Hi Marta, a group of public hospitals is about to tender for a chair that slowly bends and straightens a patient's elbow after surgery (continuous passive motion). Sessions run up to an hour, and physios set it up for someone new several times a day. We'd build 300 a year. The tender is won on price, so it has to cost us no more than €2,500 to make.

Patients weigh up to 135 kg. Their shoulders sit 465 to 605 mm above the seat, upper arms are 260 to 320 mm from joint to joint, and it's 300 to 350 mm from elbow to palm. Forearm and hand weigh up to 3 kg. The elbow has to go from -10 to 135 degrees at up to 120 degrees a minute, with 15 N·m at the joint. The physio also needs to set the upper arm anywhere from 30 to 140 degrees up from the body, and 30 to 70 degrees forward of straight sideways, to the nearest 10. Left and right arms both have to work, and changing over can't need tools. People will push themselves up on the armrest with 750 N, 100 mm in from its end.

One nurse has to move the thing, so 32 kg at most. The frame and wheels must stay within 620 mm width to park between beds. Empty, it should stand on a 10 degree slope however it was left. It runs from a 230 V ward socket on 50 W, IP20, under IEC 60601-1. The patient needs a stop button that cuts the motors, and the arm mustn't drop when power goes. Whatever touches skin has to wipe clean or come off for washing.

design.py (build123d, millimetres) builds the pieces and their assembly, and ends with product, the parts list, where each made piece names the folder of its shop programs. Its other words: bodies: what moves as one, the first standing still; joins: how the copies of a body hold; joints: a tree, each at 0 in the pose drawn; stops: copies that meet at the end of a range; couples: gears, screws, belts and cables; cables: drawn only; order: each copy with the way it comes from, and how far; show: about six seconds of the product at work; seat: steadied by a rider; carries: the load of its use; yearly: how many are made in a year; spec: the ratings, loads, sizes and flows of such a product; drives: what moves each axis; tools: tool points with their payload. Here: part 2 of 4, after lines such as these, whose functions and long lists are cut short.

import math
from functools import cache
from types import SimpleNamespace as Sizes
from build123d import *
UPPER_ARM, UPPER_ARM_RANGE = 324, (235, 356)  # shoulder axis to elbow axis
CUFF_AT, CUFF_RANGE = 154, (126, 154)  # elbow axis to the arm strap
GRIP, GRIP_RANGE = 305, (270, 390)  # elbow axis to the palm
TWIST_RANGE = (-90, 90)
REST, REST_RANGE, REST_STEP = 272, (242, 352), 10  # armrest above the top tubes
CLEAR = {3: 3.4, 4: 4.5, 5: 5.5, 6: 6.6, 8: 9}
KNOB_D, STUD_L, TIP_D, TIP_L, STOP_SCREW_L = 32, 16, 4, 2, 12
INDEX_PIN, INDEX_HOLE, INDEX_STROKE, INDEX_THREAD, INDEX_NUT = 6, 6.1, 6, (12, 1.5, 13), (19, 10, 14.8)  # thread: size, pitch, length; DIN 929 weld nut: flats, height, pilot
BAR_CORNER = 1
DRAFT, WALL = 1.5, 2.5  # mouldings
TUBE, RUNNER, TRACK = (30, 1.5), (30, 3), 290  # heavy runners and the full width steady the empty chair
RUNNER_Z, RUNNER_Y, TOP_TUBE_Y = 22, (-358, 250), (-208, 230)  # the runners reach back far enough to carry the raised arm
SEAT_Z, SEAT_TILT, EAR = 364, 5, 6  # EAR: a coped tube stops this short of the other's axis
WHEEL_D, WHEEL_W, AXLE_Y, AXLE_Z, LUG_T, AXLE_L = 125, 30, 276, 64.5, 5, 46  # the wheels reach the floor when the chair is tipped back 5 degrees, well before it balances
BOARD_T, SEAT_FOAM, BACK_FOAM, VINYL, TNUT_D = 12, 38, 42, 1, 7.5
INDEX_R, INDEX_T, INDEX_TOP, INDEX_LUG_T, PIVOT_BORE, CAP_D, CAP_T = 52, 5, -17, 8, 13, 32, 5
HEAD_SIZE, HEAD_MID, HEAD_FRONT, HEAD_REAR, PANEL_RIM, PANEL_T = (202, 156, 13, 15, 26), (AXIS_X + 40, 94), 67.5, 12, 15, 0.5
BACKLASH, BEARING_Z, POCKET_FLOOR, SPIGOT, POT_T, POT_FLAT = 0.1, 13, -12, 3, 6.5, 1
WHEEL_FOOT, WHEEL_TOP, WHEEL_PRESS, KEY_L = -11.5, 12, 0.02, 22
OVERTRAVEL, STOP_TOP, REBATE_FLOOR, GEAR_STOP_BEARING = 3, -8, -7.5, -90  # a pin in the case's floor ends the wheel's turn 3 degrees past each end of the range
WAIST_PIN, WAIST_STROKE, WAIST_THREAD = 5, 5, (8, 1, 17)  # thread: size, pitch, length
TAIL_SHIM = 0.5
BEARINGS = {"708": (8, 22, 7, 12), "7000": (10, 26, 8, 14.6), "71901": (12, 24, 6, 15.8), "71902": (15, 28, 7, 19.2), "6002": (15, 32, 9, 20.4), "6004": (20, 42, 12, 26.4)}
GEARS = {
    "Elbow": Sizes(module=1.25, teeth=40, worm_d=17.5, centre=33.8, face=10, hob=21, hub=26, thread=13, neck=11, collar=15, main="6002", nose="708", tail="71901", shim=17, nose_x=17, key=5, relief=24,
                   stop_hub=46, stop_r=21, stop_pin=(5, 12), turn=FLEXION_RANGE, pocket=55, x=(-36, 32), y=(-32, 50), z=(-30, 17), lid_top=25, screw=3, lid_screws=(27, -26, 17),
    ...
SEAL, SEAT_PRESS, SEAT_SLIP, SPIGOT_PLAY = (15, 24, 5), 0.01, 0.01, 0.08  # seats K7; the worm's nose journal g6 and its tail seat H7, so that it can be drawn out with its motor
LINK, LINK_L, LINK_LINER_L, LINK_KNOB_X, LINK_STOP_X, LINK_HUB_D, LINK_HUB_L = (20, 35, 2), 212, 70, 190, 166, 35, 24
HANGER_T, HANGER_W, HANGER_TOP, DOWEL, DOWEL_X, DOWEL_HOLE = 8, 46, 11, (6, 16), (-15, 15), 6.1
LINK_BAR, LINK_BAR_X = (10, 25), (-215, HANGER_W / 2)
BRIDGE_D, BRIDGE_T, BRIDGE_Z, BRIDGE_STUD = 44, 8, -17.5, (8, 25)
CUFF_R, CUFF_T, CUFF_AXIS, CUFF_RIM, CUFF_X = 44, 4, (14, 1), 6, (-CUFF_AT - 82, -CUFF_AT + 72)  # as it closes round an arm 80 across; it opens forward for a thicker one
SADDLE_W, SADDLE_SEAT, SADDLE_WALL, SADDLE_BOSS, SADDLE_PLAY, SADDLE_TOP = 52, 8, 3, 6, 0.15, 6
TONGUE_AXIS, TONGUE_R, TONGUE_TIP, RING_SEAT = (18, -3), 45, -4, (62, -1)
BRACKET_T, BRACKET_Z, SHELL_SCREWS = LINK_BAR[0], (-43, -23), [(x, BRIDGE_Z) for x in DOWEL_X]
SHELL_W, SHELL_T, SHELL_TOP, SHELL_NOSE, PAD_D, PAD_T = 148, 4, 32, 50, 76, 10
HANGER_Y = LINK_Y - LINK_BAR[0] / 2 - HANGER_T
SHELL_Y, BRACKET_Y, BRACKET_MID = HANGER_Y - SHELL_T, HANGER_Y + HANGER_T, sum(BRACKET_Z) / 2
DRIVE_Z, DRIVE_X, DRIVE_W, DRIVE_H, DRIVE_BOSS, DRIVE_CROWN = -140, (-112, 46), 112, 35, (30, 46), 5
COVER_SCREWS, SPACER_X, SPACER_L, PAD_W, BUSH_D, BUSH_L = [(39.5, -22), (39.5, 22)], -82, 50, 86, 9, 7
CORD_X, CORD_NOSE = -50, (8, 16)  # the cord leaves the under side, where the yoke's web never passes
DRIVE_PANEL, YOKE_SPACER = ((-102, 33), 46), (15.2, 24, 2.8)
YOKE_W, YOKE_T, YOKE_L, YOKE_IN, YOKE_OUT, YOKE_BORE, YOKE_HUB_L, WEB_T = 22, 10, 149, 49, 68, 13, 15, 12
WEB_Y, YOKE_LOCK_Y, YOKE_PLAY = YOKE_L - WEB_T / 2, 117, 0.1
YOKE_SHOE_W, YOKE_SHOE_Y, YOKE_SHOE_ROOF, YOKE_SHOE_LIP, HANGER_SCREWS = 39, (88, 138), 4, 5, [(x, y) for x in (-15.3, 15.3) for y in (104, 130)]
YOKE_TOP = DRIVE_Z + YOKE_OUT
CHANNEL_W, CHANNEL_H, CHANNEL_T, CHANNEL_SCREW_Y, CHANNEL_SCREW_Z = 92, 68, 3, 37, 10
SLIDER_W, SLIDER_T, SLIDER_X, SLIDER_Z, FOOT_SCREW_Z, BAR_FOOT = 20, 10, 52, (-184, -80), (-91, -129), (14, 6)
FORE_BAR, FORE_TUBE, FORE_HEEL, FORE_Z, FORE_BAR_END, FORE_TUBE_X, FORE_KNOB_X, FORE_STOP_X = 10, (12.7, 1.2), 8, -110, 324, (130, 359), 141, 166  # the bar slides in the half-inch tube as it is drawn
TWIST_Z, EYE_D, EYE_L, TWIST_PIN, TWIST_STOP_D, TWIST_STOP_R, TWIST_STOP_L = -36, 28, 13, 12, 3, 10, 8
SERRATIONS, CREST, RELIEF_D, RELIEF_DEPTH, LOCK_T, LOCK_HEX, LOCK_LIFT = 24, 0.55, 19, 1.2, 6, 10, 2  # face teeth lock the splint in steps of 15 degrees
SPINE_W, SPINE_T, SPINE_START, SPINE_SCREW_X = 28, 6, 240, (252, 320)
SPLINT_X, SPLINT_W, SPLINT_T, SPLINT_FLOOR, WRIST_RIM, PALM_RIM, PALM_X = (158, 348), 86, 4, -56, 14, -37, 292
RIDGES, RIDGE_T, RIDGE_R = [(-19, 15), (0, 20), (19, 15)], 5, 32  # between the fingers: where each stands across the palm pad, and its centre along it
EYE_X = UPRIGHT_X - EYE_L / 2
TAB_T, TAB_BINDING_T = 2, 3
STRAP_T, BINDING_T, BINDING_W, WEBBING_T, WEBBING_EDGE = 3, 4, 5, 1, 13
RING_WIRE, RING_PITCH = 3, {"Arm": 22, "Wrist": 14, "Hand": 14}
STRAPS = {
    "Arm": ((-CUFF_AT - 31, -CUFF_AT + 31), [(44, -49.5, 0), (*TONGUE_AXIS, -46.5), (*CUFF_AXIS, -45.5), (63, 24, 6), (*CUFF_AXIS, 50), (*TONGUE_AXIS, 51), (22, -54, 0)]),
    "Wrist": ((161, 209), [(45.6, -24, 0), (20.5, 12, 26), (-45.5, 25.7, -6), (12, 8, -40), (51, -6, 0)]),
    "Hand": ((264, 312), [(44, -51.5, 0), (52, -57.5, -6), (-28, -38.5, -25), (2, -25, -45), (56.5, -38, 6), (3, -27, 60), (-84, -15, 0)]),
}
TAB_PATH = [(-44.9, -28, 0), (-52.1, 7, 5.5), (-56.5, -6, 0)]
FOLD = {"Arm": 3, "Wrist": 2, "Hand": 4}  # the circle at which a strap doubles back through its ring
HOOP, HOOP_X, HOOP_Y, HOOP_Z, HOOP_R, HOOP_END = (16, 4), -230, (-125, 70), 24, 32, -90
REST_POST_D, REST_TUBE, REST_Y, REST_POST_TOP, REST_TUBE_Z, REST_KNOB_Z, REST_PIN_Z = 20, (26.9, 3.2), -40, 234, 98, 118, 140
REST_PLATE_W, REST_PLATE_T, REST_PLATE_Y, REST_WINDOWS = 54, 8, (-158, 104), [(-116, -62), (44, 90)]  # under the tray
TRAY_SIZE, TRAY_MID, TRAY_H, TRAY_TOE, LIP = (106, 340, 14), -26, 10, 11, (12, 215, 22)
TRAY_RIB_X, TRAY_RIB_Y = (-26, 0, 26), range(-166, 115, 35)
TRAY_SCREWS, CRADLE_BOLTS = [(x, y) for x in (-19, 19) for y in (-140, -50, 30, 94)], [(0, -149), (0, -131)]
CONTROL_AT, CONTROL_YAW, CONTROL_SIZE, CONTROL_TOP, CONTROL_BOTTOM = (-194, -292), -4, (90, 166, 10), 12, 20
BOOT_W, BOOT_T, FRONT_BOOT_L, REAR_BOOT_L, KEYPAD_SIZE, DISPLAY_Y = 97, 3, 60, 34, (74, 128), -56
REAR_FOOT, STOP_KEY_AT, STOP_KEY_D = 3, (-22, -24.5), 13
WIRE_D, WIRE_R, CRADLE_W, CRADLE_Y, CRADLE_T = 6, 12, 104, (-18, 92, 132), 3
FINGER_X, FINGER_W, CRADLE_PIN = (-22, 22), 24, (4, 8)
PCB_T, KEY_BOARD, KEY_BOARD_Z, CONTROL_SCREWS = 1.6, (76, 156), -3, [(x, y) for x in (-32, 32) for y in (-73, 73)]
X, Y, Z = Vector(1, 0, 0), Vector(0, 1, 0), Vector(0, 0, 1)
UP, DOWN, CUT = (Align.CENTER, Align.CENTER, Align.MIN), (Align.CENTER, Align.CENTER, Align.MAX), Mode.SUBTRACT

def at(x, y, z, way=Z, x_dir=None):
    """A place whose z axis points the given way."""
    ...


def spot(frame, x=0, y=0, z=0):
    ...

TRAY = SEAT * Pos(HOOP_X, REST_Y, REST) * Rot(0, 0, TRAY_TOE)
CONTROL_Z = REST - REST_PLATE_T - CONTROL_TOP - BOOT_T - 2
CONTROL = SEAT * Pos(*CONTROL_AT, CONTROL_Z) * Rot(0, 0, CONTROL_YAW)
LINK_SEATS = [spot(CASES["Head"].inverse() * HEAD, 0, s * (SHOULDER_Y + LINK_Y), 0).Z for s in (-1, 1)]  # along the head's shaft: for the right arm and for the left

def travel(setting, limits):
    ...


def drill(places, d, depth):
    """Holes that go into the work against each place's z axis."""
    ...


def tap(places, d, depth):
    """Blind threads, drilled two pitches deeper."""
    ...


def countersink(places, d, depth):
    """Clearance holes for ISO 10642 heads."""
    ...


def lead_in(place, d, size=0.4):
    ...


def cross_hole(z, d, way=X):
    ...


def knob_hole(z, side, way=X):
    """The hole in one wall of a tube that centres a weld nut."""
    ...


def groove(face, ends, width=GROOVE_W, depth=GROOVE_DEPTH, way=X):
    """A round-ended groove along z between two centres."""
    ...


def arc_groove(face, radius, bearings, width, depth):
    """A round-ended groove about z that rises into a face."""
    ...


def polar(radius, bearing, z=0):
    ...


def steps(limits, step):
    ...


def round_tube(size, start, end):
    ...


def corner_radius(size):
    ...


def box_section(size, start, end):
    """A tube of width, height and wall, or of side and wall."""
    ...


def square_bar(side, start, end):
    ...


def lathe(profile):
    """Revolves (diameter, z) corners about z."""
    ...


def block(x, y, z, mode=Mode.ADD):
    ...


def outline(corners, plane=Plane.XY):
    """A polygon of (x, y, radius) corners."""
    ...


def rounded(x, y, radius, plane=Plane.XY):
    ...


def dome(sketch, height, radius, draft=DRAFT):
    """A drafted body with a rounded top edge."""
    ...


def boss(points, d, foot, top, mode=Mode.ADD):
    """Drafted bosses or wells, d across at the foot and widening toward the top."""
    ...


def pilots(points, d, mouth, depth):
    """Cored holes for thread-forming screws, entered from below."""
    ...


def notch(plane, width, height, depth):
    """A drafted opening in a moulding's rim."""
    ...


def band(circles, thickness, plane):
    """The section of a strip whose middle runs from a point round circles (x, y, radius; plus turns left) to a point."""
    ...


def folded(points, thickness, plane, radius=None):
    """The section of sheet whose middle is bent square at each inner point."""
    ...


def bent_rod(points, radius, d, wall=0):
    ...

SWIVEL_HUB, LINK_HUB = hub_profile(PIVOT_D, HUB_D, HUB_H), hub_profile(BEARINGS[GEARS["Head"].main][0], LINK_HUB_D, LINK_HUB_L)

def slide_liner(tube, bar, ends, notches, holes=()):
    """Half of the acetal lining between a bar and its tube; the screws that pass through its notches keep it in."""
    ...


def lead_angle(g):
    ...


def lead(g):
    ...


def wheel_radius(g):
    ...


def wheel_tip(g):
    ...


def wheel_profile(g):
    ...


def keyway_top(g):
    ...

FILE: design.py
def throat_rise(g, z):
    """How much further out the tooth spaces lie at z than in the wheel's middle: they wrap round the worm, whose size the hob has."""
    return g.hob / 2 - math.sqrt(g.hob ** 2 / 4 - z ** 2)


def rebate_ends(g):
    return [GEAR_STOP_BEARING - g.turn[1] - OVERTRAVEL, GEAR_STOP_BEARING - g.turn[0] + OVERTRAVEL]


def tooth_space(g, z):
    """A section of the space that follows the first tooth."""
    pitch, pressure, rise = wheel_radius(g), math.atan(math.tan(math.radians(20)) / math.cos(lead_angle(g))), throat_rise(g, z)
    root, tip, middle = pitch - 1.25 * g.module + rise, wheel_tip(g) / 2 + 0.2, math.pi / g.teeth + z * math.tan(lead_angle(g)) / pitch

    def flank(radius, side):
        roll = math.acos(min(1, pitch * math.cos(pressure) / radius))
        half = math.pi / 2 / g.teeth + (BACKLASH / 2 - rise * math.tan(pressure)) / pitch - math.tan(pressure) + pressure + math.tan(roll) - roll
        return polar(radius, math.degrees(middle + side * half), z)

    flanks = [Edge.make_three_point_arc(*[flank(r, side) for r in (root, (root + tip) / 2, tip)]) for side in (-1, 1)]
    return Face(Wire(flanks + [Edge.make_line(flank(r, -1), flank(r, 1)) for r in (root, tip)]))


def make_worm_wheel(kind):
    """Throated, so that the worm bears along a line; right-handed. The stop pin runs in the rebate of its lower hub."""
    g = GEARS[kind]
    with BuildPart(mode=Mode.PRIVATE) as space:
        loft([tooth_space(g, k * (g.face + 0.2) / 6) for k in range(-3, 4)])
    with BuildPart() as wheel:
        lathe(wheel_profile(g))
        Torus(g.centre, g.worm_d / 2 - g.module, mode=CUT)
        arc_groove(WHEEL_FOOT, g.stop_r, rebate_ends(g), g.stop_pin[0] + 0.4, REBATE_FLOOR - WHEEL_FOOT)
        block((-keyway_top(g), keyway_top(g)), (-g.key / 2, g.key / 2), (-BEARING_Z, BEARING_Z), CUT)  # two DIN 6885 keyways
        with PolarLocations(0, g.teeth):
            add(space.part, mode=CUT)
    return wheel.part


def tail_x(g):
    return g.x[0] + TAIL_SHIM


def worm_profile(g):
    (nose, _, nose_w, _), (tail, _, tail_w, _) = BEARINGS[g.nose], BEARINGS[g.tail]
    rear, end, tip = tail_x(g), g.nose_x + nose_w, g.worm_d + 2 * g.module
    collar = rear + tail_w + 10
    return [(0, rear), (tail - 1, rear), (tail, rear + 0.5), (tail, rear + tail_w), (g.collar, rear + tail_w), (g.collar, collar), (g.neck, collar), (g.neck, -g.thread), (tip, -g.thread),
            (tip, g.thread), (g.neck, g.thread), (g.neck, g.nose_x), (nose - SEAT_SLIP, g.nose_x), (nose - SEAT_SLIP, end - 0.5), (nose - 1, end), (0, end)]


def worm_gap(g):
    """Width of the thread's groove at its root."""
    return round(lead(g) / 2 - 2.5 * g.module * math.tan(math.radians(20)) + BACKLASH / 2, 2)


def set_screw_z(g):
    return tail_x(g) + BEARINGS[g.tail][2] + 5


def make_worm(kind):
    """One start, right-handed; the gearmotor's flatted shaft goes into its tail."""
    g = GEARS[kind]
    root, rise = g.worm_d / 2 - 1.25 * g.module, 2.5 * g.module
    narrow, wide, turns = worm_gap(g) / 2, worm_gap(g) / 2 + rise * math.tan(math.radians(20)), math.ceil(g.thread / lead(g) + 0.4)
    with BuildPart(mode=Mode.PRIVATE) as turn:
        sweep(outline([(root, -narrow, 0), (root + rise, -wide, 0), (root + rise, wide, 0), (root, narrow, 0)], Plane.XZ), Edge.make_helix(lead(g), lead(g), root), is_frenet=True)
    with BuildPart() as worm:
        Cylinder(g.worm_d / 2 + g.module, 2 * g.thread, rotation=(0, 0, 90))
        for k in range(-turns, turns):
            add(turn.part.moved(Pos(0, 0, k * lead(g))), mode=CUT)
        lathe([(d, z) for d, z in worm_profile(g) if abs(z) != g.thread])
        drill([at(0, 0, g.x[0], -Z)], g.motor_shaft[0], g.motor_shaft[1] - g.plate[2] + 1)
        drill([at(g.collar / 2, 0, set_screw_z(g), X)], 4, g.collar / 2)
    return worm.part


KEY_Z = (WHEEL_FOOT + WHEEL_TOP) / 2


def pot_flat(g):
    """The flat that turns the potentiometer, from the shaft's axis."""
    return BEARINGS[g.main][0] / 2 - POT_FLAT


def shaft_profile(kind):
    """The head's shaft comes out of both faces."""
    g = GEARS[kind]
    d, _, _, ring = BEARINGS[g.main]
    collar = [(d, -BEARING_Z), (math.floor(ring) - 1, -BEARING_Z), (math.floor(ring) - 1, WHEEL_FOOT), (d, WHEEL_FOOT)]
    if kind == "Head":
        ends = [[(d, face), (d - 0.05, face + s / 2), (d - 0.05, seat + s * (LINK_HUB_L - 1) / 2), (d - 1, seat + s * LINK_HUB_L / 2), (0, seat + s * LINK_HUB_L / 2)]
                for s, face, seat in zip((-1, 1), HEAD_SHAFT_STEPS, LINK_SEATS)]
        return [*ends[0][::-1], *collar, *ends[1]]
    end = [(d, YOKE_IN - 1), (d - 0.4, YOKE_IN), (YOKE_BORE - 0.03, YOKE_IN), (YOKE_BORE - 0.03, YOKE_OUT - 1), (YOKE_BORE - 1, YOKE_OUT - 0.5), (0, YOKE_OUT - 0.5)]
    return [*[(dia, -z) for dia, z in end[::-1]], *collar, *end]


YOKE_PIN_Z, HEAD_SHAFT_STEPS = (YOKE_IN + YOKE_OUT) / 2, (GEARS["Head"].z[0], GEARS["Head"].lid_top + 10)


def make_output_shaft(kind):
    g = GEARS[kind]
    with BuildPart() as shaft:
        lathe(shaft_profile(kind))
        for way in (X, -X):
            groove(BEARINGS[g.main][0] / 2, [KEY_Z + s * (KEY_L - g.key) / 2 for s in (-1, 1)], g.key, g.key / 2 + 0.5, way)  # DIN 6885 keyway
        block((pot_flat(g), g.hub), (-g.hub, g.hub), (g.lid_top, shaft_profile(kind)[-1][1]), CUT)
        if kind == "Head":
            for seat in LINK_SEATS:
                cross_hole(seat, 6, Y)
        else:
            for side in (-1, 1):
                cross_hole(side * YOKE_PIN_Z, 5)
    return shaft.part


# ---- Upper arm
def make_link_hub():
    with BuildPart() as hub:
        lathe(LINK_HUB)
        cross_hole(0, 6)
    return hub.part


def make_link_tube():
    with BuildPart() as tube:
        box_section(LINK, EAR + 1.5, LINK_L)
        cross_hole(0, LINK_HUB_D)
        for z in (LINK_KNOB_X, LINK_STOP_X):
            knob_hole(z, LINK[0])
    return tube.part


def make_link_liner():
    return slide_liner(LINK, LINK_BAR, (LINK_L - LINK_LINER_L, LINK_L), [LINK_KNOB_X, LINK_STOP_X])


LINK_GROOVE = (LINK_STOP_X - UPPER_ARM_RANGE[1], LINK_KNOB_X - UPPER_ARM_RANGE[0] + 1)


def make_link_bar():
    """Hangs on two dowels of the hanger, and can point either way."""
    with BuildPart() as bar:
        with BuildSketch(Plane.XY.offset(LINK_BAR_X[0])):
            RectangleRounded(*LINK_BAR, BAR_CORNER)
        extrude(amount=LINK_BAR_X[1] - LINK_BAR_X[0])
        groove(LINK_BAR[0] / 2, LINK_GROOVE)
        for z in DOWEL_X:
            cross_hole(z, DOWEL_HOLE)
    return bar.part


DOWELS, HANGER_FOOT = [(x, z) for z in (0, BRACKET_MID) for x in DOWEL_X], YOKE_TOP + YOKE_SHOE_ROOF


def make_hanger():
    """Dowels locate both bars and countersunk screws the yoke's shoe, so that no torque rests on friction."""
    y, z = HANGER_Y + HANGER_T / 2, HANGER_FOOT + HANGER_T / 2
    with BuildPart() as hanger:
        extrude(folded([(y, HANGER_TOP), (y, z), (YOKE_SHOE_Y[1], z)], HANGER_T, Plane.YZ, 15), HANGER_W / 2, both=True)
        drill([at(x, HANGER_Y, height, -Y) for x, height in SHELL_SCREWS], 4, HANGER_T)
        drill([at(x, HANGER_Y, height, -Y) for x, height in DOWELS], DOWEL[0], HANGER_T)
        drill([at(0, HANGER_Y, BRIDGE_Z, -Y)], BRIDGE_STUD[0], HANGER_T)
        countersink([(x, back, HANGER_FOOT + HANGER_T) for x, back in HANGER_SCREWS], 4, HANGER_T)
    return hanger.part


def make_bridge_plate():
    """Under one knob, it clamps the link bar and the cuff bracket onto their dowels."""
    with BuildPart() as plate:
        Cylinder(BRIDGE_D / 2, BRIDGE_T, align=UP)
        drill([(0, 0, BRIDGE_T)], CLEAR[BRIDGE_STUD[0]], BRIDGE_T)
    return plate.part


YOKE_SLOT, YOKE_SHOE_FOOT = YOKE_W / 2 + YOKE_PLAY, -YOKE_T - YOKE_PLAY - YOKE_SHOE_LIP
YOKE_SHOE_HALF = [(YOKE_SHOE_W / 2, YOKE_SHOE_ROOF), (YOKE_SHOE_W / 2, YOKE_SHOE_FOOT), (WEB_T / 2 + 0.5, YOKE_SHOE_FOOT), (WEB_T / 2 + 0.5, -YOKE_T - YOKE_PLAY), (YOKE_SLOT, -YOKE_T - YOKE_PLAY), (YOKE_SLOT, YOKE_PLAY)]
YOKE_SHOE = YOKE_SHOE_HALF + [(-x, z) for x, z in YOKE_SHOE_HALF[::-1]]


def make_yoke_shoe():
    """Either arm of the yoke slides in with the plunger drawn, which then drops into it; the web passes between the lips."""
    with BuildPart() as shoe:
        extrude(outline([(x, z, 0) for x, z in YOKE_SHOE], Plane.XZ.offset(-YOKE_SHOE_Y[1])), YOKE_SHOE_Y[1] - YOKE_SHOE_Y[0])
        drill([(x, y, YOKE_SHOE_ROOF) for x, y in HANGER_SCREWS], 4, YOKE_SHOE_ROOF - YOKE_SHOE_FOOT)
        drill([at(YOKE_SHOE_W / 2, YOKE_LOCK_Y, -YOKE_T / 2, X)], 8, YOKE_SHOE_W / 2)
    return shoe.part


CUFF_GROOVE = [-setting for setting in CUFF_RANGE]


def make_cuff_bracket():
    """Takes the reaction of the elbow's torque. The cuff slides along it to suit a short arm; the groove's end keeps the saddle out of the forearm's way."""
    with BuildPart() as bracket:
        block((0, BRACKET_T), [z - BRACKET_MID for z in BRACKET_Z], (CUFF_GROOVE[1] - SADDLE_W / 2, HANGER_W / 2))
        groove(BRACKET_T, CUFF_GROOVE)
        for z in DOWEL_X:
            cross_hole(z, DOWEL_HOLE)
    return bracket.part


RING_WAY = Vector(-1, -1).normalized()  # the way out of the ring's hook, against the strap's pull


def make_cuff_saddle():
    """Cut from an extrusion: a tongue under the arm, a back behind it with a hook for the strap's ring, and a sleeve round the bracket. Nothing rigid stands on the side to which the forearm folds."""
    (low, high), (near, far) = [z + s * SADDLE_PLAY for s, z in zip((-1, 1), BRACKET_Z)], (BRACKET_Y - SADDLE_PLAY, BRACKET_Y + BRACKET_T + SADDLE_PLAY)
    root, foot, back = TONGUE_AXIS[0], TONGUE_AXIS[1] - TONGUE_R, CUFF_AXIS[0] + CUFF_R + SADDLE_SEAT
    with BuildSketch(mode=Mode.PRIVATE) as hollow:
        add(rounded((root, near - SADDLE_WALL), (foot + SADDLE_WALL, high), 0))
        with Locations(CUFF_AXIS):
            Circle(CUFF_R + SADDLE_WALL + 1, mode=CUT)
        fillet(hollow.vertices(), 1.5)
    with BuildPart() as saddle:
        with BuildSketch(Plane.YZ):
            with Locations(TONGUE_AXIS):
                Circle(TONGUE_R)
            add(rounded((TONGUE_TIP, root), (foot, 0), 0), mode=Mode.INTERSECT)
            add(outline([(root, foot, 0), (far + SADDLE_BOSS, foot, 2), (far + SADDLE_BOSS, high + SADDLE_WALL, 2), (back, high + SADDLE_WALL, 4), (back, SADDLE_TOP, 3), (root, SADDLE_TOP, 0)]))
            with Locations(CUFF_AXIS):
                Circle(CUFF_R, mode=CUT)
            SlotCenterPoint(Vector(RING_SEAT) + RING_WAY * 2 * RING_WIRE, RING_SEAT, RING_WIRE + 0.4, mode=CUT)
            add(rounded((near, far), (low, high), 0), mode=CUT)
            add(hollow.sketch, mode=CUT)
        extrude(amount=SADDLE_W / 2, both=True)
        drill([at(0, far + SADDLE_BOSS, BRACKET_MID, Y)], 6, SADDLE_BOSS)
    return saddle.part


def make_cuff():
    """Soft, skinned foam that the strap draws round the arm: its front end gives way to the folded forearm, and its tail turns back for a short arm."""
    (start, end), rim, keel = CUFF_X, CUFF_RIM - CUFF_AXIS[1], -CUFF_R - 1
    with BuildPart(mode=Mode.PRIVATE) as trim:
        extrude(outline([(start, keel, 0), (end, keel, 0), (end - 8, rim, 22), (start + 24, rim, 22)], Plane.XZ), 70, both=True)
    skin = Solid.make_cylinder(CUFF_R, 200, Plane((start - 20, 0, 0), x_dir=Z, z_dir=X)).faces().filter_by(GeomType.CYLINDER)[0]
    with BuildPart() as cuff:
        thicken((skin & trim.part).faces()[0], -CUFF_T)
    return cuff.part


def make_elbow_shell():
    """Screwed to the hanger; its floor lies on the yoke's arm."""
    y, z, half, root = SHELL_Y + SHELL_T / 2, YOKE_TOP + SHELL_T / 2, SHELL_W / 2, SHELL_Y - 12
    with BuildPart() as shell:
        extrude(folded([(root, z), (y, z), (y, SHELL_TOP)], SHELL_T, Plane.YZ), half, both=True)
        fillet(shell.edges().filter_by(Axis.Y).group_by(Axis.Z)[-1], 5)
        extrude(outline([(-SHELL_NOSE + 4, -SHELL_NOSE, 42), (SHELL_NOSE - 4, -SHELL_NOSE, 42), (half, root, 0), (-half, root, 0)], Plane.XY.offset(YOKE_TOP)), SHELL_T)
        countersink([at(x, SHELL_Y, height, -Y) for x, height in SHELL_SCREWS], 4, SHELL_T)
    return shell.part


def make_elbow_pad():
    with BuildPart() as pad:
        Cylinder(PAD_D / 2 - BINDING_W - 0.05, PAD_T, align=UP)
    return pad.part


def make_pad_binding():
    with BuildPart() as binding:
        round_tube((PAD_D, BINDING_W), 3, 8)
    return binding.part


def strap(path, ends, thickness):
    with BuildPart() as strip:
        extrude(band(path, thickness, Plane.YZ.offset(ends[0])), ends[1] - ends[0], dir=X)
    return strip.part


def make_strap(kind):
    (start, end), path = STRAPS[kind]
    return strap(path, (start + BINDING_W, end - BINDING_W), STRAP_T)


def make_binding(kind):
    return strap(STRAPS[kind][1], (0, BINDING_W), BINDING_T)


def make_webbing(kind):
    """The band that is stitched along the middle of a strap's outer run."""
    (start, end), path = STRAPS[kind]
    run = path[FOLD[kind]:]
    out = math.copysign((STRAP_T + WEBBING_T) / 2, run[0][2])
    return strap([(y, z, radius + out) for y, z, radius in run], (start + WEBBING_EDGE, end - WEBBING_EDGE), WEBBING_T)


def make_ring_tab():
    start, end = STRAPS["Wrist"][0]
    return strap(TAB_PATH, (start + BINDING_W, end - BINDING_W), TAB_T)


def make_tab_binding():
    return strap(TAB_PATH, (0, BINDING_W), TAB_BINDING_T)


# ---- Elbow drive
def make_yoke_arm():
    half = YOKE_W / 2
    with BuildPart() as arm:
        extrude(outline([(-half, -half, 6), (half, -half, 6), (half, YOKE_L, 1), (-half, YOKE_L, 1)], Plane.XY.offset(YOKE_IN)), YOKE_OUT - YOKE_IN)
        block((-half, half), (YOKE_HUB_L, YOKE_L), (YOKE_IN, YOKE_OUT - YOKE_T), CUT)
        drill([(0, 0, YOKE_OUT)], YOKE_BORE, YOKE_OUT)
        lead_in(at(0, 0, YOKE_IN, -Z), YOKE_BORE, 0.3)
        cross_hole(YOKE_PIN_Z, 5)
        drill([at(s * half, YOKE_LOCK_Y, YOKE_OUT - YOKE_T / 2, s * X) for s in (-1, 1)], PLUNGER_HOLE, 6)
        countersink([(0, WEB_Y, YOKE_OUT)], 5, YOKE_T)
    return arm.part


def make_yoke_web():
    end = YOKE_OUT - YOKE_T
    with BuildPart() as web:
        Box(WEB_T, WEB_T, 2 * end)
        tap([at(0, 0, s * end, s * Z) for s in (-1, 1)], 5, 12)
    return web.part


CROWN_X = 10
CROWN_R = (DRIVE_X[0] - CROWN_X) ** 2 / 2 / DRIVE_CROWN


def drive_body(inset):
    """Half of the drive's housing: crowned, with a round tail."""
    (tail, nose), half, top = DRIVE_X, DRIVE_W / 2 - inset, DRIVE_H - inset
    with BuildPart(mode=Mode.PRIVATE) as body:
        extrude(outline([(tail + inset, -half, 24 - inset), (nose - inset, -half, 13 - inset), (nose - inset, half, 13 - inset), (tail + inset, half, 24 - inset)]), top + 2, taper=DRAFT)
        with Locations(at(CROWN_X, 0, DRIVE_H - CROWN_R, Y, X)):
            Cylinder(CROWN_R - inset, 2 * DRIVE_W, mode=Mode.INTERSECT)
        fillet(body.faces().sort_by(Axis.Z)[-1].edges(), 9 - inset)
        with BuildSketch(Plane.XY.offset(top - 4), mode=Mode.PRIVATE) as collar:
            Circle(DRIVE_BOSS[0] / 2 - inset)
        add(dome(collar.sketch, DRIVE_BOSS[1] - DRIVE_H + 4, 3 - inset))
    return body.part


def drive_wells():
    boss(COVER_SCREWS, 6.2, GEARS["Elbow"].z[1] + 2, DRIVE_H + 1, CUT)
    boss([(SPACER_X, 0)], 6.4, SPACER_L / 2 + 2.5, DRIVE_H + 1, CUT)


@cache
def drive_skin():
    with BuildPart(mode=Mode.PRIVATE) as skin:
        add(drive_body(0))
        drive_wells()
    return skin.part


def make_drive_cover():
    top = GEARS["Elbow"].z[1]
    with BuildPart(mode=Mode.PRIVATE) as bosses:
        boss(COVER_SCREWS, 9.6, top, DRIVE_H)
        boss([(SPACER_X, 0)], 10, SPACER_L / 2, DRIVE_H)
    with BuildPart() as cover:
        add(drive_skin())
        add(drive_body(WALL) - bosses.part, mode=CUT)
        drill([(x, y, DRIVE_H) for x, y in COVER_SCREWS + [(SPACER_X, 0)]], CLEAR[3], DRIVE_H)
        drill([(0, 0, DRIVE_BOSS[1])], SEAL[0] + 1.5, WALL)
        notch(Plane.YZ.offset(DRIVE_X[1]), PAD_W + 1, top, 7)
        drill([(CORD_X, 0, DRIVE_H)], BUSH_D, DRIVE_H)
    return cover.part


def make_drive_panel():
    """Lies on the upper cover's crown and closes its spare cord hole. Built about the crown's axis."""
    (tail, nose), half = DRIVE_PANEL
    with BuildPart(mode=Mode.PRIVATE) as trim:
        with BuildSketch(Plane.XY.offset(-CROWN_R).shift_origin((0, -CROWN_X, -CROWN_R))):
            add(outline([(-half, tail, 15), (half, tail, 15), (half, nose, 5), (-half, nose, 5)]))
            Circle(DRIVE_BOSS[0] / 2 + 1, mode=CUT)
            with Locations((0, SPACER_X)):
                Circle(3.5, mode=CUT)
        extrude(amount=2 * DRIVE_CROWN, both=True)
    skin = Solid.make_cylinder(CROWN_R + PANEL_T, DRIVE_W, Plane((-DRIVE_W / 2, 0, 0), x_dir=Z, z_dir=X)).faces().filter_by(GeomType.CYLINDER)[0]
    with BuildPart() as panel:
        thicken((skin & trim.part).faces()[0], -PANEL_T)
    return panel.part


SLOT, CHANNEL_WALL = SLIDER_W / 2 + 0.15, 18.5
CHANNEL_HALF = [(DRIVE_X[1], CHANNEL_W / 2), (DRIVE_X[1] + CHANNEL_T, CHANNEL_W / 2), (DRIVE_X[1] + CHANNEL_T, CHANNEL_WALL), (SLIDER_X + SLIDER_T + 3, CHANNEL_WALL),
                (SLIDER_X + SLIDER_T + 3, BAR_FOOT[0] / 2 + 0.5), (SLIDER_X + SLIDER_T + 0.2, BAR_FOOT[0] / 2 + 0.5), (SLIDER_X + SLIDER_T + 0.2, SLOT), (SLIDER_X, SLOT)]
CHANNEL = CHANNEL_HALF + [(x, -y) for x, y in CHANNEL_HALF[::-1]]
PLUNGER_X, PLUNGER_HOLE = SLIDER_X + SLIDER_T / 2, 4.1


def make_channel():
    """The forearm bar's slider goes in from either end with the plunger drawn, which then drops into it."""
    with BuildPart() as channel:
        extrude(outline([(x, y, 0) for x, y in CHANNEL]), CHANNEL_H / 2, both=True)
        drill([at(DRIVE_X[1] + CHANNEL_T, s * CHANNEL_SCREW_Y, 0, X) for s in (-1, 1)], CLEAR[4], CHANNEL_T)
        countersink([at(SLIDER_X, 0, s * CHANNEL_SCREW_Z, X) for s in (-1, 1)], 4, SLIDER_X - DRIVE_X[1])
        drill([at(PLUNGER_X, CHANNEL_WALL, 0, Y)], 8, CHANNEL_WALL)
    return channel.part


def make_slider():
    half = SLIDER_W / 2
    with BuildPart() as slider:
        extrude(outline([(-half, SLIDER_Z[0], 3), (half, SLIDER_Z[0], 3), (half, SLIDER_Z[1], half - 0.5), (-half, SLIDER_Z[1], half - 0.5)]), SLIDER_T)
        drill([(0, z, SLIDER_T) for z in FOOT_SCREW_Z], 5, SLIDER_T)
        drill([at(s * half, DRIVE_Z, SLIDER_T / 2, s * X) for s in (-1, 1)], PLUNGER_HOLE, 6)
    return slider.part


# ---- Forearm
BAR_ROOT = SLIDER_X + SLIDER_T + BAR_FOOT[1]


def make_bar_foot():
    half = BAR_FOOT[0] / 2
    with BuildPart() as foot:
        extrude(rounded((-half, half), (FOOT_SCREW_Z[1] - 8, FOOT_SCREW_Z[0] + 8), 5), BAR_FOOT[1])
        drill([(0, z, BAR_FOOT[1]) for z in FOOT_SCREW_Z], CLEAR[5], BAR_FOOT[1])
    return foot.part


FORE_GROOVE = [FORE_STOP_X + move for move in travel(GRIP, (GRIP_RANGE[0] - 1, GRIP_RANGE[1]))]


def make_forearm_bar():
    with BuildPart() as bar:
        square_bar(FORE_BAR, BAR_ROOT, FORE_BAR_END)
        groove(FORE_BAR / 2, FORE_GROOVE, way=-Y)
    return bar.part


def make_forearm_tube():
    with BuildPart() as tube:
        box_section(FORE_TUBE, *FORE_TUBE_X)
        knob_hole(FORE_KNOB_X, FORE_TUBE[0])
        knob_hole(FORE_STOP_X, FORE_TUBE[0], -Y)
    return tube.part


def heel_waste(plane):
    """What is cut away to round the outer corner of the forearm's L."""
    side, foot = FORE_BAR / 2, FORE_Z - FORE_TUBE[0] / 2
    return outline([(side - FORE_HEEL - 1, foot, 0), (side, foot, FORE_HEEL), (side, foot + FORE_HEEL + 1, 0), (side + 1, foot + FORE_HEEL + 1, 0), (side + 1, foot - 1, 0), (side - FORE_HEEL - 1, foot - 1, 0)], plane)


def make_forearm_upright():
    with BuildPart() as bar:
        square_bar(FORE_BAR, FORE_Z - FORE_TUBE[0] / 2, TWIST_Z - EYE_D / 2 + 2)
        cross_hole(TWIST_Z, EYE_D)
        extrude(heel_waste(Plane.XZ), FORE_BAR, both=True, mode=CUT)
    return bar.part


def toothed_ring(bore, length):
    """A blank whose face teeth will have their middle on z = 0."""
    return [(bore + 0.8, -length), (EYE_D - 1, -length), (EYE_D, 0.5 - length), (EYE_D, CREST), (RELIEF_D, CREST), (RELIEF_D, -RELIEF_DEPTH), (bore, -RELIEF_DEPTH), (bore, 0.4 - length)]


EYE, LOCK_WASHER = toothed_ring(TWIST_PIN, EYE_L), toothed_ring(LOCK_HEX - 0.2, LOCK_T)
JOURNAL, JOURNAL_END, HEX_END = TWIST_PIN - 0.06, EYE_L - 1, EYE_L + LOCK_T - 0.7

TWIST_SPINDLE = [(0, -SPINE_T - 2), (15, -SPINE_T - 2), (16, -SPINE_T - 1.5), (16, -SPINE_T), (JOURNAL, -SPINE_T), (JOURNAL, HEX_END), (4.6, HEX_END), (4.6, HEX_END + 2),
                 (6, HEX_END + 2), (6, HEX_END + 10), (4.6, HEX_END + 10.7), (0, HEX_END + 10.7)]
SERRATION_SLOPE, LOCK_PHASE = 90 / SERRATIONS, 180 / SERRATIONS
TWIST_GROOVE = (TWIST_STOP_D + 0.2, 3.5)


def serrate(phase=0):
    """Square V grooves whose roots and flanks all run to the centre, so that two such faces bear all over."""
    with BuildPart(mode=Mode.PRIVATE) as vee:
        extrude(outline([(0, 0, 0), (2, 2, 0), (-2, 2, 0)], Plane.YZ.offset(RELIEF_D / 2 - 1)), (EYE_D - RELIEF_D) / 2 + 2)
    for k in range(SERRATIONS):
        add(vee.part.moved(Rot(0, 0, phase + 360 * k / SERRATIONS) * Rot(0, SERRATION_SLOPE, 0)), mode=CUT)


def make_forearm_eye():
    """The spine's stop pin runs in the groove of its plain face, a quarter turn each way."""
    with BuildPart() as eye:
        lathe(EYE)
        arc_groove(-EYE_L, TWIST_STOP_R, TWIST_RANGE, *TWIST_GROOVE)
        serrate()
    return eye.part


def make_lock_washer():
    """Rides on the spindle's hexagon, so that the knob bears on nothing that turns against it."""
    with BuildPart() as washer:
        lathe(LOCK_WASHER)
        key_socket(LOCK_HEX + 0.1, 0, LOCK_T)
        serrate(LOCK_PHASE)
    return washer.part


def make_splint_spindle():
    with BuildPart() as spindle:
        lathe(TWIST_SPINDLE)
        with BuildSketch(Plane.XY.offset(JOURNAL_END)):
            Circle(TWIST_PIN)
            RegularPolygon(LOCK_HEX / 2, 6, major_radius=False, mode=CUT)
        extrude(amount=HEX_END - JOURNAL_END, mode=CUT)
    return spindle.part


def make_splint_spine():
    x, z = EYE_X - SPINE_T / 2, SPLINT_FLOOR - SPINE_T / 2
    with BuildPart() as spine:
        extrude(folded([(SPINE_START, z), (x, z), (x, TWIST_Z)], SPINE_T, Plane.XZ, 2 * SPINE_T), SPINE_W / 2, both=True)
        with BuildSketch(Plane.YZ.offset(x)):
            with Locations((0, TWIST_Z)):
                Circle(SPINE_W / 2)
                Rectangle(SPINE_W, SPINE_W, align=(Align.CENTER, Align.MAX), mode=CUT)
        extrude(amount=SPINE_T / 2, both=True)
        drill([at(EYE_X, 0, TWIST_Z, X)], TWIST_PIN, SPINE_T)
        drill([at(EYE_X, 0, TWIST_Z + TWIST_STOP_R, X)], TWIST_STOP_D, SPINE_T)
        drill([(screw, 0, SPLINT_FLOOR) for screw in SPINE_SCREW_X], 4, SPINE_T)
    return spine.part


def splint_tub(inset=0):
    """A tub that is open toward the elbow."""
    half, nose, top = SPLINT_W / 2 + 3 - inset, SPLINT_X[1] + 3 - inset, 30
    with BuildPart(mode=Mode.PRIVATE) as tub:
        extrude(outline([(100, -half, 0), (nose, -half, 38 - inset), (nose, half, 38 - inset), (100, half, 0)], Plane.XY.offset(top)), top - SPLINT_FLOOR - inset, dir=-Z, taper=2)
        fillet([e for e in tub.faces().sort_by(Axis.Z)[0].edges() if e.center().X > 110], 24 - inset)
    return tub.part


def splint_trim(reach=60):
    """All that lies under the rim: high beside the wrist, low round the palm."""
    with BuildPart(mode=Mode.PRIVATE) as trim:
        extrude(outline([(SPLINT_X[0] + 70, -90, 0), (420, -90, 0), (420, PALM_RIM, 0), (242, PALM_RIM, 25), (222, WRIST_RIM, 14), (SPLINT_X[0], WRIST_RIM, 8), (SPLINT_X[0] + 2, -34, 30)], Plane.XZ), reach, both=True)
    return trim.part


def make_hand_splint():
    with BuildPart() as splint:
        add(splint_tub())
        add(splint_tub(SPLINT_T), mode=CUT)
        add(splint_trim(), mode=Mode.INTERSECT)
        countersink([(x, 0, SPLINT_FLOOR + SPLINT_T) for x in SPINE_SCREW_X], 4, SPLINT_T)
    return splint.part


def make_palm_pad():
    """A dome with ridges that part the fingers, on a foot that lies in the splint."""
    with BuildPart(mode=Mode.PRIVATE) as ridge:
        Cylinder(RIDGE_R, RIDGE_T, rotation=(90, 0, 0))
        fillet(ridge.edges().filter_by(GeomType.CIRCLE), RIDGE_T / 2 - 0.2)
        split(bisect_by=Plane.XY)
    with BuildPart() as pad:
        with BuildSketch():
            SlotOverall(100, 74)
        extrude(amount=27, taper=6)
        fillet(pad.faces().sort_by(Axis.Z)[-1].edges(), 26)
        with Locations(*[(x, y) for y, x in RIDGES]):
            add(ridge.part)
        with BuildSketch():
            SlotOverall(100, 74)
        extrude(amount=SPLINT_FLOOR + SPLINT_T - PALM_RIM, taper=45)
    return pad.part


# ---- Armrest
HOOP_PATH = [(HOOP_END, HOOP_Y[0], 0), (HOOP_X, HOOP_Y[0], 0), (HOOP_X, HOOP_Y[1], 0), (HOOP_END, HOOP_Y[1], 0)]


def make_armrest_hoop():
    with BuildPart() as hoop:
        bent_rod(HOOP_PATH, HOOP_R, *HOOP)
    return hoop.part


REST_GROOVE = (REST_KNOB_Z + REST_RANGE[0] - REST - 1, REST_KNOB_Z + REST_RANGE[1] - REST)
REST_BEARINGS = (-90, 90 - 2 * TRAY_TOE)
REST_PIN_BEARINGS = (180, -2 * TRAY_TOE)  # beside the post, where its bending is least
REST_HOLES = [REST_PIN_Z + rest - REST for rest in steps(REST_RANGE, REST_STEP)]


def make_armrest_post():
    """Solid, for a patient who pushes up on the tray. The plunger carries the push in a row of holes; the knob's tip runs in a groove and takes out the play. One row and groove serve the right of the chair and the others its left, so that the tray points forward and toes in on both."""
    with BuildPart() as post:
        lathe([(0, HOOP_Z + 3), (REST_POST_D, HOOP_Z + 3), (REST_POST_D, REST_POST_TOP), (0, REST_POST_TOP)])
        cross_hole(HOOP_Z, HOOP[0], Y)
        for bearing in REST_BEARINGS:
            groove(REST_POST_D / 2, REST_GROOVE, way=polar(1, bearing))
        drill([at(*polar(REST_POST_D / 2, bearing, z), polar(1, bearing)) for bearing in REST_PIN_BEARINGS for z in REST_HOLES], INDEX_HOLE, INDEX_STROKE + 0.5)
    return post.part


def make_armrest_tube():
    with BuildPart() as tube:
        round_tube(REST_TUBE, REST_TUBE_Z, REST - REST_PLATE_T)
        knob_hole(REST_KNOB_Z, REST_TUBE[0], -Y)
        drill([at(-REST_TUBE[0] / 2, 0, REST_PIN_Z, -X)], INDEX_NUT[2], REST_TUBE[0] / 2)
    return tube.part


def make_armrest_plate():
    """Carries a hand on either end of the tray, and the cradle on its nose."""
    with BuildPart() as plate:
        extrude(rounded((-REST_PLATE_W / 2, REST_PLATE_W / 2), REST_PLATE_Y, 8), -REST_PLATE_T)
        for ends in REST_WINDOWS:
            extrude(rounded((-10, 10), ends, 9), -REST_PLATE_T, mode=CUT)
        drill([(x, y, 0) for x, y in TRAY_SCREWS], 3.8, REST_PLATE_T)
        drill([(x, y, 0) for x, y in CRADLE_BOLTS], 6, REST_PLATE_T)
    return plate.part


def tray_plan(inset=0):
    w, length, radius = TRAY_SIZE
    return rounded((inset - w / 2, w / 2 - inset), (TRAY_MID - length / 2 + inset, TRAY_MID + length / 2 - inset), radius - inset)


@cache
def tray_top_skin(inset=0):
    """A flat rest with a raised edge along each side, so that it serves either arm."""
    (thick, length, rise), edge = LIP, -TRAY_SIZE[0] / 2 + inset
    top, half = TRAY_H + rise - inset, length / 2 + 6 - inset
    with BuildPart(mode=Mode.PRIVATE) as lip:
        extrude(rounded((edge, edge + thick + 2 - 2 * inset), (TRAY_MID - half, TRAY_MID + half), 0), top, taper=DRAFT)
        extrude(outline([(TRAY_MID - half, 0, 0), (TRAY_MID + half, 0, 0), (TRAY_MID + half - 22, top, 8 - inset), (TRAY_MID - half + 22, top, 8 - inset)], Plane.YZ), TRAY_SIZE[0], both=True, mode=Mode.INTERSECT)
        fillet([e for e in lip.edges() if e.center().Z > 1 and abs(e.tangent_at(0.5).X) < 0.9], 3.5 - inset)
    with BuildPart(mode=Mode.PRIVATE) as skin:
        add(dome(tray_plan(inset), TRAY_H - inset, 4 - inset))
        add(lip.part)
        mirror(lip.part, Plane.YZ)
    return skin.part


def tray_ribs():
    """They reach down to the bottom's floor and up into the lips, and lead a hand's weight from an edge or an end to the plate."""
    (w, length, _), floor = TRAY_SIZE, WALL - TRAY_H
    with BuildPart(mode=Mode.PRIVATE) as room:
        add(tray_top_skin(1))
        extrude(tray_plan(WALL + 0.5), -floor, dir=-Z, taper=3)
    with BuildPart(mode=Mode.PRIVATE) as ribs:
        section = lambda place: [(place + s * half, z, 0) for s, half, z in ((-1, 0.5, floor), (1, 0.5, floor), (1, 0.9, TRAY_H + LIP[2]), (-1, 0.9, TRAY_H + LIP[2]))]
        for x in TRAY_RIB_X:
            extrude(outline(section(x), Plane.XZ), length, both=True)
        for y in TRAY_RIB_Y:
            extrude(outline(section(y), Plane.YZ), w, both=True)
        add(room.part, mode=Mode.INTERSECT)
    return ribs.part


def make_tray_top():
    with BuildPart() as top:
        add(tray_top_skin())
        add(tray_top_skin(WALL), mode=CUT)
        boss(TRAY_SCREWS, 6.6, -3, TRAY_H - 1)
        add(tray_ribs())
        pilots(TRAY_SCREWS, 2.7, -3, TRAY_H + 1)
    return top.part


@cache
def tray_bottom_skin():
    return dome(tray_plan(), TRAY_H, 3)


def make_tray_bottom():
    with BuildPart() as bottom:
        add(tray_bottom_skin())
        add(dome(tray_plan(WALL), TRAY_H - WALL, 0.5), mode=CUT)
        boss(TRAY_SCREWS, 7.2, 3, TRAY_H - 1)
        drill([(x, y, TRAY_H) for x, y in TRAY_SCREWS], 3.8, TRAY_H)
    return bottom.part


CRADLE_TOP, SLING_Z = REST - REST_PLATE_T - CONTROL_Z, -CONTROL_BOTTOM - WIRE_D / 2
WIRE_Z, SHELF_Z = CRADLE_TOP + WIRE_D / 2, SLING_Z - WIRE_D / 2
CRADLE_PATH = [(s * CRADLE_W / 2, y, z) for s in (-1, 1) for y, z in [(CRADLE_Y[2] - 4, WIRE_Z), (CRADLE_Y[0], WIRE_Z), (CRADLE_Y[0], SLING_Z)][::-s]]


def make_cradle_wire():
    with BuildPart() as wire:
        bent_rod(CRADLE_PATH, WIRE_R, WIRE_D)
    return wire.part


def make_cradle_plate():
    """Two fingers reach under the hand control and prop the wire's sling; its cord passes between them. A pin in each stands in front of the rear boot, so that the control must be lifted to come out."""
    top, shelf, back = CRADLE_TOP - CRADLE_T / 2, SHELF_Z - CRADLE_T / 2, CRADLE_Y[1]
    under_tray = lambda points: [(*tuple(spot(CONTROL.inverse() * TRAY, x, y))[:2], CRADLE_TOP) for x, y in points]
    with BuildPart() as plate:
        extrude(rounded((-CRADLE_W / 2 - 4, CRADLE_W / 2 + 4), (back + 6, CRADLE_Y[2]), 3, Plane.XY.offset(CRADLE_TOP)), -CRADLE_T)
        for x in FINGER_X:
            extrude(folded([(back + 7, top), (back, top), (back, shelf), (CRADLE_Y[0] - WIRE_D + 1, shelf)], CRADLE_T, Plane.YZ.offset(x)), FINGER_W / 2, both=True)
        drill(under_tray(CRADLE_BOLTS), CLEAR[6], CRADLE_T)
        drill(under_tray(screw for screw in TRAY_SCREWS if screw[1] < CRADLE_BOLTS[1][1]), 8, CRADLE_T)
        drill(CRADLE_PINS, CRADLE_PIN[0], CRADLE_T)
    return plate.part


# ---- Hand control
def control_plan(inset=0):
    w, length, radius = CONTROL_SIZE
    return rounded((inset - w / 2, w / 2 - inset), (inset - length / 2, length / 2 - inset), radius - inset)


KEYPAD_Y = (-CONTROL_SIZE[1] / 2 + 9, -CONTROL_SIZE[1] / 2 + 9 + KEYPAD_SIZE[1])
DISPLAY, DISPLAY_WINDOW, TAIL_Y, CORD_D = (66, 24), (58, 14), 44, 7


@cache
def control_top_skin():
    with BuildPart(mode=Mode.PRIVATE) as skin:
        add(dome(control_plan(), CONTROL_TOP, 3))
        extrude(rounded((-KEYPAD_SIZE[0] / 2 - 0.3, KEYPAD_SIZE[0] / 2 + 0.3), (KEYPAD_Y[0] - 0.3, KEYPAD_Y[1] + 0.3), 4, Plane.XY.offset(CONTROL_TOP)), -PANEL_T, mode=CUT)
    return skin.part


def make_control_top():
    with BuildPart() as shell:
        add(control_top_skin())
        add(dome(control_plan(WALL), CONTROL_TOP - WALL, 0.5), mode=CUT)
        boss(CONTROL_SCREWS, 5.8, KEY_BOARD_Z, CONTROL_TOP - 1)
        pilots(CONTROL_SCREWS, 2.3, KEY_BOARD_Z, 11)
        with Locations((0, DISPLAY_Y, CONTROL_TOP)):
            Box(*DISPLAY_WINDOW, 2 * WALL, mode=CUT)
        with Locations((0, TAIL_Y, CONTROL_TOP)):
            Box(12, 3, 2 * WALL, mode=CUT)
        drill([(*STOP_KEY_AT, CONTROL_TOP)], STOP_KEY_D + 0.6, WALL)
        drill([at(0, CONTROL_SIZE[1] / 2 + 1, 0, Y)], CORD_D, 5)
    return shell.part


CONTROL_SCREW_Z = PCB_T - KEY_BOARD_Z + 2.5


@cache
def control_bottom_skin():
    with BuildPart(mode=Mode.PRIVATE) as skin:
        add(dome(control_plan(), CONTROL_BOTTOM, 5))
        boss(CONTROL_SCREWS, 6, CONTROL_SCREW_Z, CONTROL_BOTTOM + 1, CUT)
    return skin.part


def make_control_bottom():
    with BuildPart() as shell:
        add(control_bottom_skin())
        add(dome(control_plan(WALL), CONTROL_BOTTOM - WALL, 5 - WALL), mode=CUT)
        boss(CONTROL_SCREWS, 9.4, PCB_T - KEY_BOARD_Z, CONTROL_BOTTOM - 1)
        boss(CONTROL_SCREWS, 6, CONTROL_SCREW_Z, CONTROL_BOTTOM + 1, CUT)
        drill([(x, y, CONTROL_BOTTOM) for x, y in CONTROL_SCREWS], 3.2, CONTROL_BOTTOM)
        drill([at(0, CONTROL_SIZE[1] / 2 + 1, 0, Y)], CORD_D, 5)
    return shell.part


BOOT_END, BOOT_STRETCH, FRONT_FOOT = 4, 0.9, 13
REAR_BOOT_Y = CONTROL_SIZE[1] / 2 + BOOT_END - REAR_BOOT_L
CRADLE_PINS = [(x, REAR_BOOT_Y - CRADLE_PIN[0] / 2 - 1, SHELF_Z) for x in FINGER_X]


@cache
def boot_skin(length, foot):
    """Built mouth down: y is up on the hand control."""
    low = -CONTROL_BOTTOM - BOOT_T
    with BuildPart(mode=Mode.PRIVATE) as skin:
        add(dome(rounded((-BOOT_W / 2, BOOT_W / 2), (low, CONTROL_TOP + BOOT_T), 7), length, 5, 0.6))
        add(dome(outline([(-36, low - foot, 6), (36, low - foot, 6), (40, low - foot + 19, 5), (-40, low - foot + 19, 5)]), length - 4, 4, 0.6))
    return skin.part


def boot_room(length):
    half = CONTROL_SIZE[0] / 2 - BOOT_STRETCH
    return dome(rounded((-half, half), (BOOT_STRETCH - CONTROL_BOTTOM, CONTROL_TOP - BOOT_STRETCH), 3), length - BOOT_END, 0, 0)


def make_front_boot():
    low = -CONTROL_BOTTOM - BOOT_T
    with BuildPart() as boot:
        add(boot_skin(FRONT_BOOT_L, FRONT_FOOT))
        add(boot_room(FRONT_BOOT_L), mode=CUT)
        add(dome(outline([(-32, low - 9, 3), (32, low - 9, 3), (35, low + 8, 3), (-35, low + 8, 3)]), FRONT_BOOT_L - 9, 0, 0.6), mode=CUT)
        notch(Plane((0, CONTROL_TOP, 0), x_dir=X, z_dir=-Y), KEYPAD_SIZE[0] + 1, FRONT_BOOT_L - BOOT_END - 8, 5)
    return boot.part


def make_rear_boot():
    with BuildPart() as boot:
        add(boot_skin(REAR_BOOT_L, REAR_FOOT))
        add(boot_room(REAR_BOOT_L), mode=CUT)
        drill([(0, 0, REAR_BOOT_L)], CORD_D + 4, BOOT_END)
    return boot.part


def make_key_board():
    with BuildPart() as pcb:
        extrude(rounded((-KEY_BOARD[0] / 2, KEY_BOARD[0] / 2), (-KEY_BOARD[1] / 2, KEY_BOARD[1] / 2), 3), PCB_T)
        drill([(x, y, PCB_T) for x, y in CONTROL_SCREWS], 3.2, PCB_T)
    return pcb.part


# ---- Standard and bought parts
HEADS = {"cap": {3: (5.5, 3), 4: (7, 4)}, "button": {3: (5.7, 1.65), 4: (7.6, 2.2), 5: (9.5, 2.75), 6: (10.5, 3.3), 8: (14, 4.4)}, "pan": {2.9: (5.5, 2.4), 3.5: (6.7, 2.9)}}


def hexagon(flats, start, end):
    with BuildSketch(Plane.XY.offset(start)) as section:
        RegularPolygon(flats / 2, 6, major_radius=False)
    extrude(section.sketch, end - start)


def key_socket(flats, top, depth):
    with BuildSketch(Plane.XY.offset(top)) as section:
        RegularPolygon(flats / 2, 6, major_radius=False)
    extrude(section.sketch, -depth, mode=CUT)


@cache
def make_screw(head, d, length):
    tip = [(0, -length), (0.2 * d, -length), (d, 0.8 * d - length)] if head == "pan" else [(0, -length), (0.8 * d, -length), (d, 0.1 * d - length)]
    with BuildPart() as screw:
        if head == "sunk":
            lathe([*tip, (d, -0.62 * d), (2.24 * d, 0), (0, 0)])
            key_socket(0.63 * d, 0, 0.4 * d)
        elif head == "set":
            lathe([*tip, (d, 0), (0, 0)])
            key_socket(0.5 * d, 0, 0.4 * d)
        else:
            across, high = HEADS[head][d]
            crown = [(across, 0.15 * high), (0.85 * across, 0.55 * high), (0.55 * across, high)] if head == "button" else [(across, 0.85 * high), (0.88 * across, high)]
            lathe([*tip, (d, 0), (across, 0), *crown, (0, high)])
            key_socket(0.55 * d, high, 0.6 * high)
    return screw.part


@cache
def make_nut(d, flats, height):
    with BuildPart() as nut:
        hexagon(flats, 0, height)
        drill([(0, 0, height)], d, height)
    return nut.part


@cache
def make_lock_nut(d, flats, thread, height):
    with BuildPart() as nut:
        hexagon(flats, 0, thread)
        lathe([(0, thread), (0.94 * flats, thread), (0.94 * flats, height - 0.9), (0.8 * flats, height), (0, height)])
        drill([(0, 0, height)], d, height)
    return nut.part


@cache
def make_stop_screw(d, length, tip):
    """Stands on its dog point."""
    with BuildPart() as screw:
        lathe([(0, 0), (tip[0], 0), tip, (d, tip[1]), (d, length), (0, length)])
        key_socket(0.5 * d, length, 0.4 * d)
    return screw.part


def make_link_pin():
    """Its button lets two balls behind the tip sink in."""
    with BuildPart() as pin:
        lathe([(0, -LINK_HUB_D - 7), (5, -LINK_HUB_D - 7), (5.95, -LINK_HUB_D - 6), (5.95, 0), (11, 0), (11, 3), (8, 5), (8, 9), (16, 12), (16, 14), (6, 14), (6, 18), (0, 18)])
        with Locations(*[(0, s * 2, -LINK_HUB_D - 1.3) for s in (-1, 1)]):
            Sphere(1.5)
    return pin.part


def make_end_washer():
    with BuildPart() as washer:
        lathe([(0, 0), (CAP_D, 0), (CAP_D, CAP_T - 1), (CAP_D - 2, CAP_T), (0, CAP_T)])
        countersink([(0, 0, CAP_T)], 6, CAP_T)
    return washer.part


@cache
def make_ring(bore, outside, height):
    with BuildPart() as ring:
        round_tube((outside, (outside - bore) / 2), 0, height)
    return ring.part


@cache
def make_pin(d, length):
    with BuildPart() as pin:
        lathe([(0, 0), (d - 0.4, 0), (d, 0.5), (d, length - 0.5), (d - 0.4, length), (0, length)])
    return pin.part


@cache
def make_spring_pin(d, length):
    """As driven into a hole of size d."""
    with BuildPart() as pin:
        add(make_pin(d + 0.04, length))
        drill([(0, 0, length)], 0.45 * d, length)
    return pin.part


def make_inner_ring(name):
    bore, _, width, ring = BEARINGS[name]
    return make_ring(bore, ring, width)


def make_outer_ring(name):
    _, outside, width, ring = BEARINGS[name]
    return make_ring(ring + 0.4, outside, width)


def make_key(kind):
    width = GEARS[kind].key
    with BuildPart() as key:
        with BuildSketch():
            SlotOverall(KEY_L, width)
        extrude(amount=width)
    return key.part


def lobed_grip(foot, d=KNOB_D):
    lathe([(0, foot), (14, foot), (15, foot + 2), (d - 4, foot + 3), (d, foot + 5), (d, foot + 14), (d - 5, foot + 16.5), (18, foot + 17.5), (0, foot + 18)])
    with Locations((0, 0, foot)), PolarLocations(d / 2 + 4.3, 6):
        Cylinder(6.5, 18, align=UP, mode=CUT)


STUD = [(0, 0), (TIP_D, 0), (TIP_D, TIP_L), (6, TIP_L), (6, STUD_L), (0, STUD_L)]


def make_lobed_knob():
    with BuildPart() as knob:
        lathe(STUD)
        lobed_grip(STUD_L)
    return knob.part


def make_bridge_knob():
    d, length = BRIDGE_STUD
    with BuildPart() as knob:
        lathe([(0, -length), (d - 1.5, -length), (d, 0.75 - length), (d, 0), (0, 0)])
        lobed_grip(0, 40)
    return knob.part


def make_wing_knob():
    with BuildPart() as knob:
        lathe(STUD)
        lathe([(0, STUD_L), (14, STUD_L), (15, STUD_L + 13), (12, STUD_L + 14), (0, STUD_L + 14)])
        with BuildSketch(Plane.XY.offset(STUD_L + 3)):
            with PolarLocations(9, 3):
                SlotOverall(18, 8)
        extrude(amount=10)
    return knob.part


def make_thumb_screw(length):
    with BuildPart() as screw:
        lathe([*STUD[:4], (6, length), (23, length), (24, length + 0.5), (24, length + 4.5), (23, length + 5), (0, length + 5)])
    return screw.part


def make_end_knob():
    with BuildPart() as knob:
        lobed_grip(0)
        drill([at(0, 0, 0, -Z)], 6, 12)
    return knob.part


def make_weld_nut(d, flats, height, pilot):
    with BuildPart() as nut:
        hexagon(flats, 0, height)
        Cylinder(pilot / 2 - 0.05, 1.2, align=DOWN)
        drill([(0, 0, height)], d, height + 2)
    return nut.part


def make_index_plunger():
    d, _, length = INDEX_THREAD
    with BuildPart() as body:
        Cylinder(d / 2, length, align=DOWN)
        hexagon(14, 0, 5)
        drill([(0, 0, 5)], INDEX_PIN + 0.06, length + 5)
    return body.part


def make_index_pin():
    tip = -INDEX_THREAD[2] - INDEX_STROKE
    with BuildPart() as pin:
        lathe([(0, tip), (INDEX_PIN - 1, tip), (INDEX_PIN, tip + 0.5), (INDEX_PIN, 5), (14, 5), (14, 15), (23, 18), (25, 21), (23, 24), (0, 26)])
    return pin.part


def make_waist_plunger():
    d, _, length = WAIST_THREAD
    with BuildPart() as body:
        Cylinder(d / 2, length, align=DOWN)
        hexagon(10, 0, 5)
        drill([(0, 0, 5)], WAIST_PIN + 0.06, length + 5)
    return body.part


def make_waist_stop():
    tip = -WAIST_THREAD[2] - WAIST_STROKE
    with BuildPart() as pin:
        lathe([(0, tip), (WAIST_PIN - 0.6, tip), (WAIST_PIN, tip + 0.3), (WAIST_PIN, 5), (9, 5), (9, 15), (15, 17), (16, 19), (14, 21), (0, 21)])
    return pin.part


def make_plunger():
    with BuildPart() as plunger:
        lathe([(0, -13.5), (3, -13.5), (4, -13), (4, -8), (8, -8), (8, 17), (11, 17), (11, 27), (19, 30), (21, 33), (19, 37), (0, 39)])
        hexagon(10, 0, 5)
    return plunger.part


def make_tee_nut():
    with BuildPart() as nut:
        lathe([(6, -9), (TNUT_D, -9), (TNUT_D, 0), (19, 0), (19, 1.2), (6, 1.2)])
    return nut.part


def make_tube_cap(size=TUBE, length=10):
    across, ribs = size[0], size[0] - 2 * size[1] + 0.8
    with BuildPart() as cap:
        lathe([(ribs - 6, -length), (ribs - 2, -length), (ribs, 2 - length), (ribs, 0), (across, 0), (across, 2), (across - 5, 4), (0, 5), (0, 0), (ribs - 6, 0)])
    return cap.part


def make_tube_foot():
    half = TUBE[0] / 2
    with BuildPart() as foot:
        add(make_tube_cap(RUNNER))
        block((-half, half), (-RUNNER_Z, 0), (0, 2))
        block((-half, half), (-RUNNER_Z, -half), (-26, 0))
    return foot.part


@cache
def make_square_plug(size):
    w, h, wall = size[0] / 2, size[-2] / 2, size[-1]
    with BuildPart() as plug:
        extrude(rounded((-w, w), (-h, h), corner_radius(size)), 2.5)
        extrude(rounded((wall - w, w - wall), (wall - h, h - wall), 1.5), -8)
    return plug.part


def make_bumper_ring():
    with BuildPart() as ring:
        Torus(TUBE[0] / 2 + 1.5, 2)
    return ring.part


def make_wheel():
    rim, half = WHEEL_D - 26, WHEEL_W / 2
    side = [(12.2, half), (26, half), (30, 4), (rim - 6, 4), (rim - 2, half - 1), (rim, half), (WHEEL_D - 8, half), (WHEEL_D, half - 6)]
    with BuildPart() as wheel:
        lathe(side + [(d, -z) for d, z in side[::-1]])
    return wheel.part


def make_wheel_sleeve():
    collar = AXLE_L - WHEEL_W - 0.4
    with BuildPart() as sleeve:
        lathe([(8.2, 0), (18, 0), (18, collar), (12, collar), (12, AXLE_L), (8.2, AXLE_L)])
    return sleeve.part
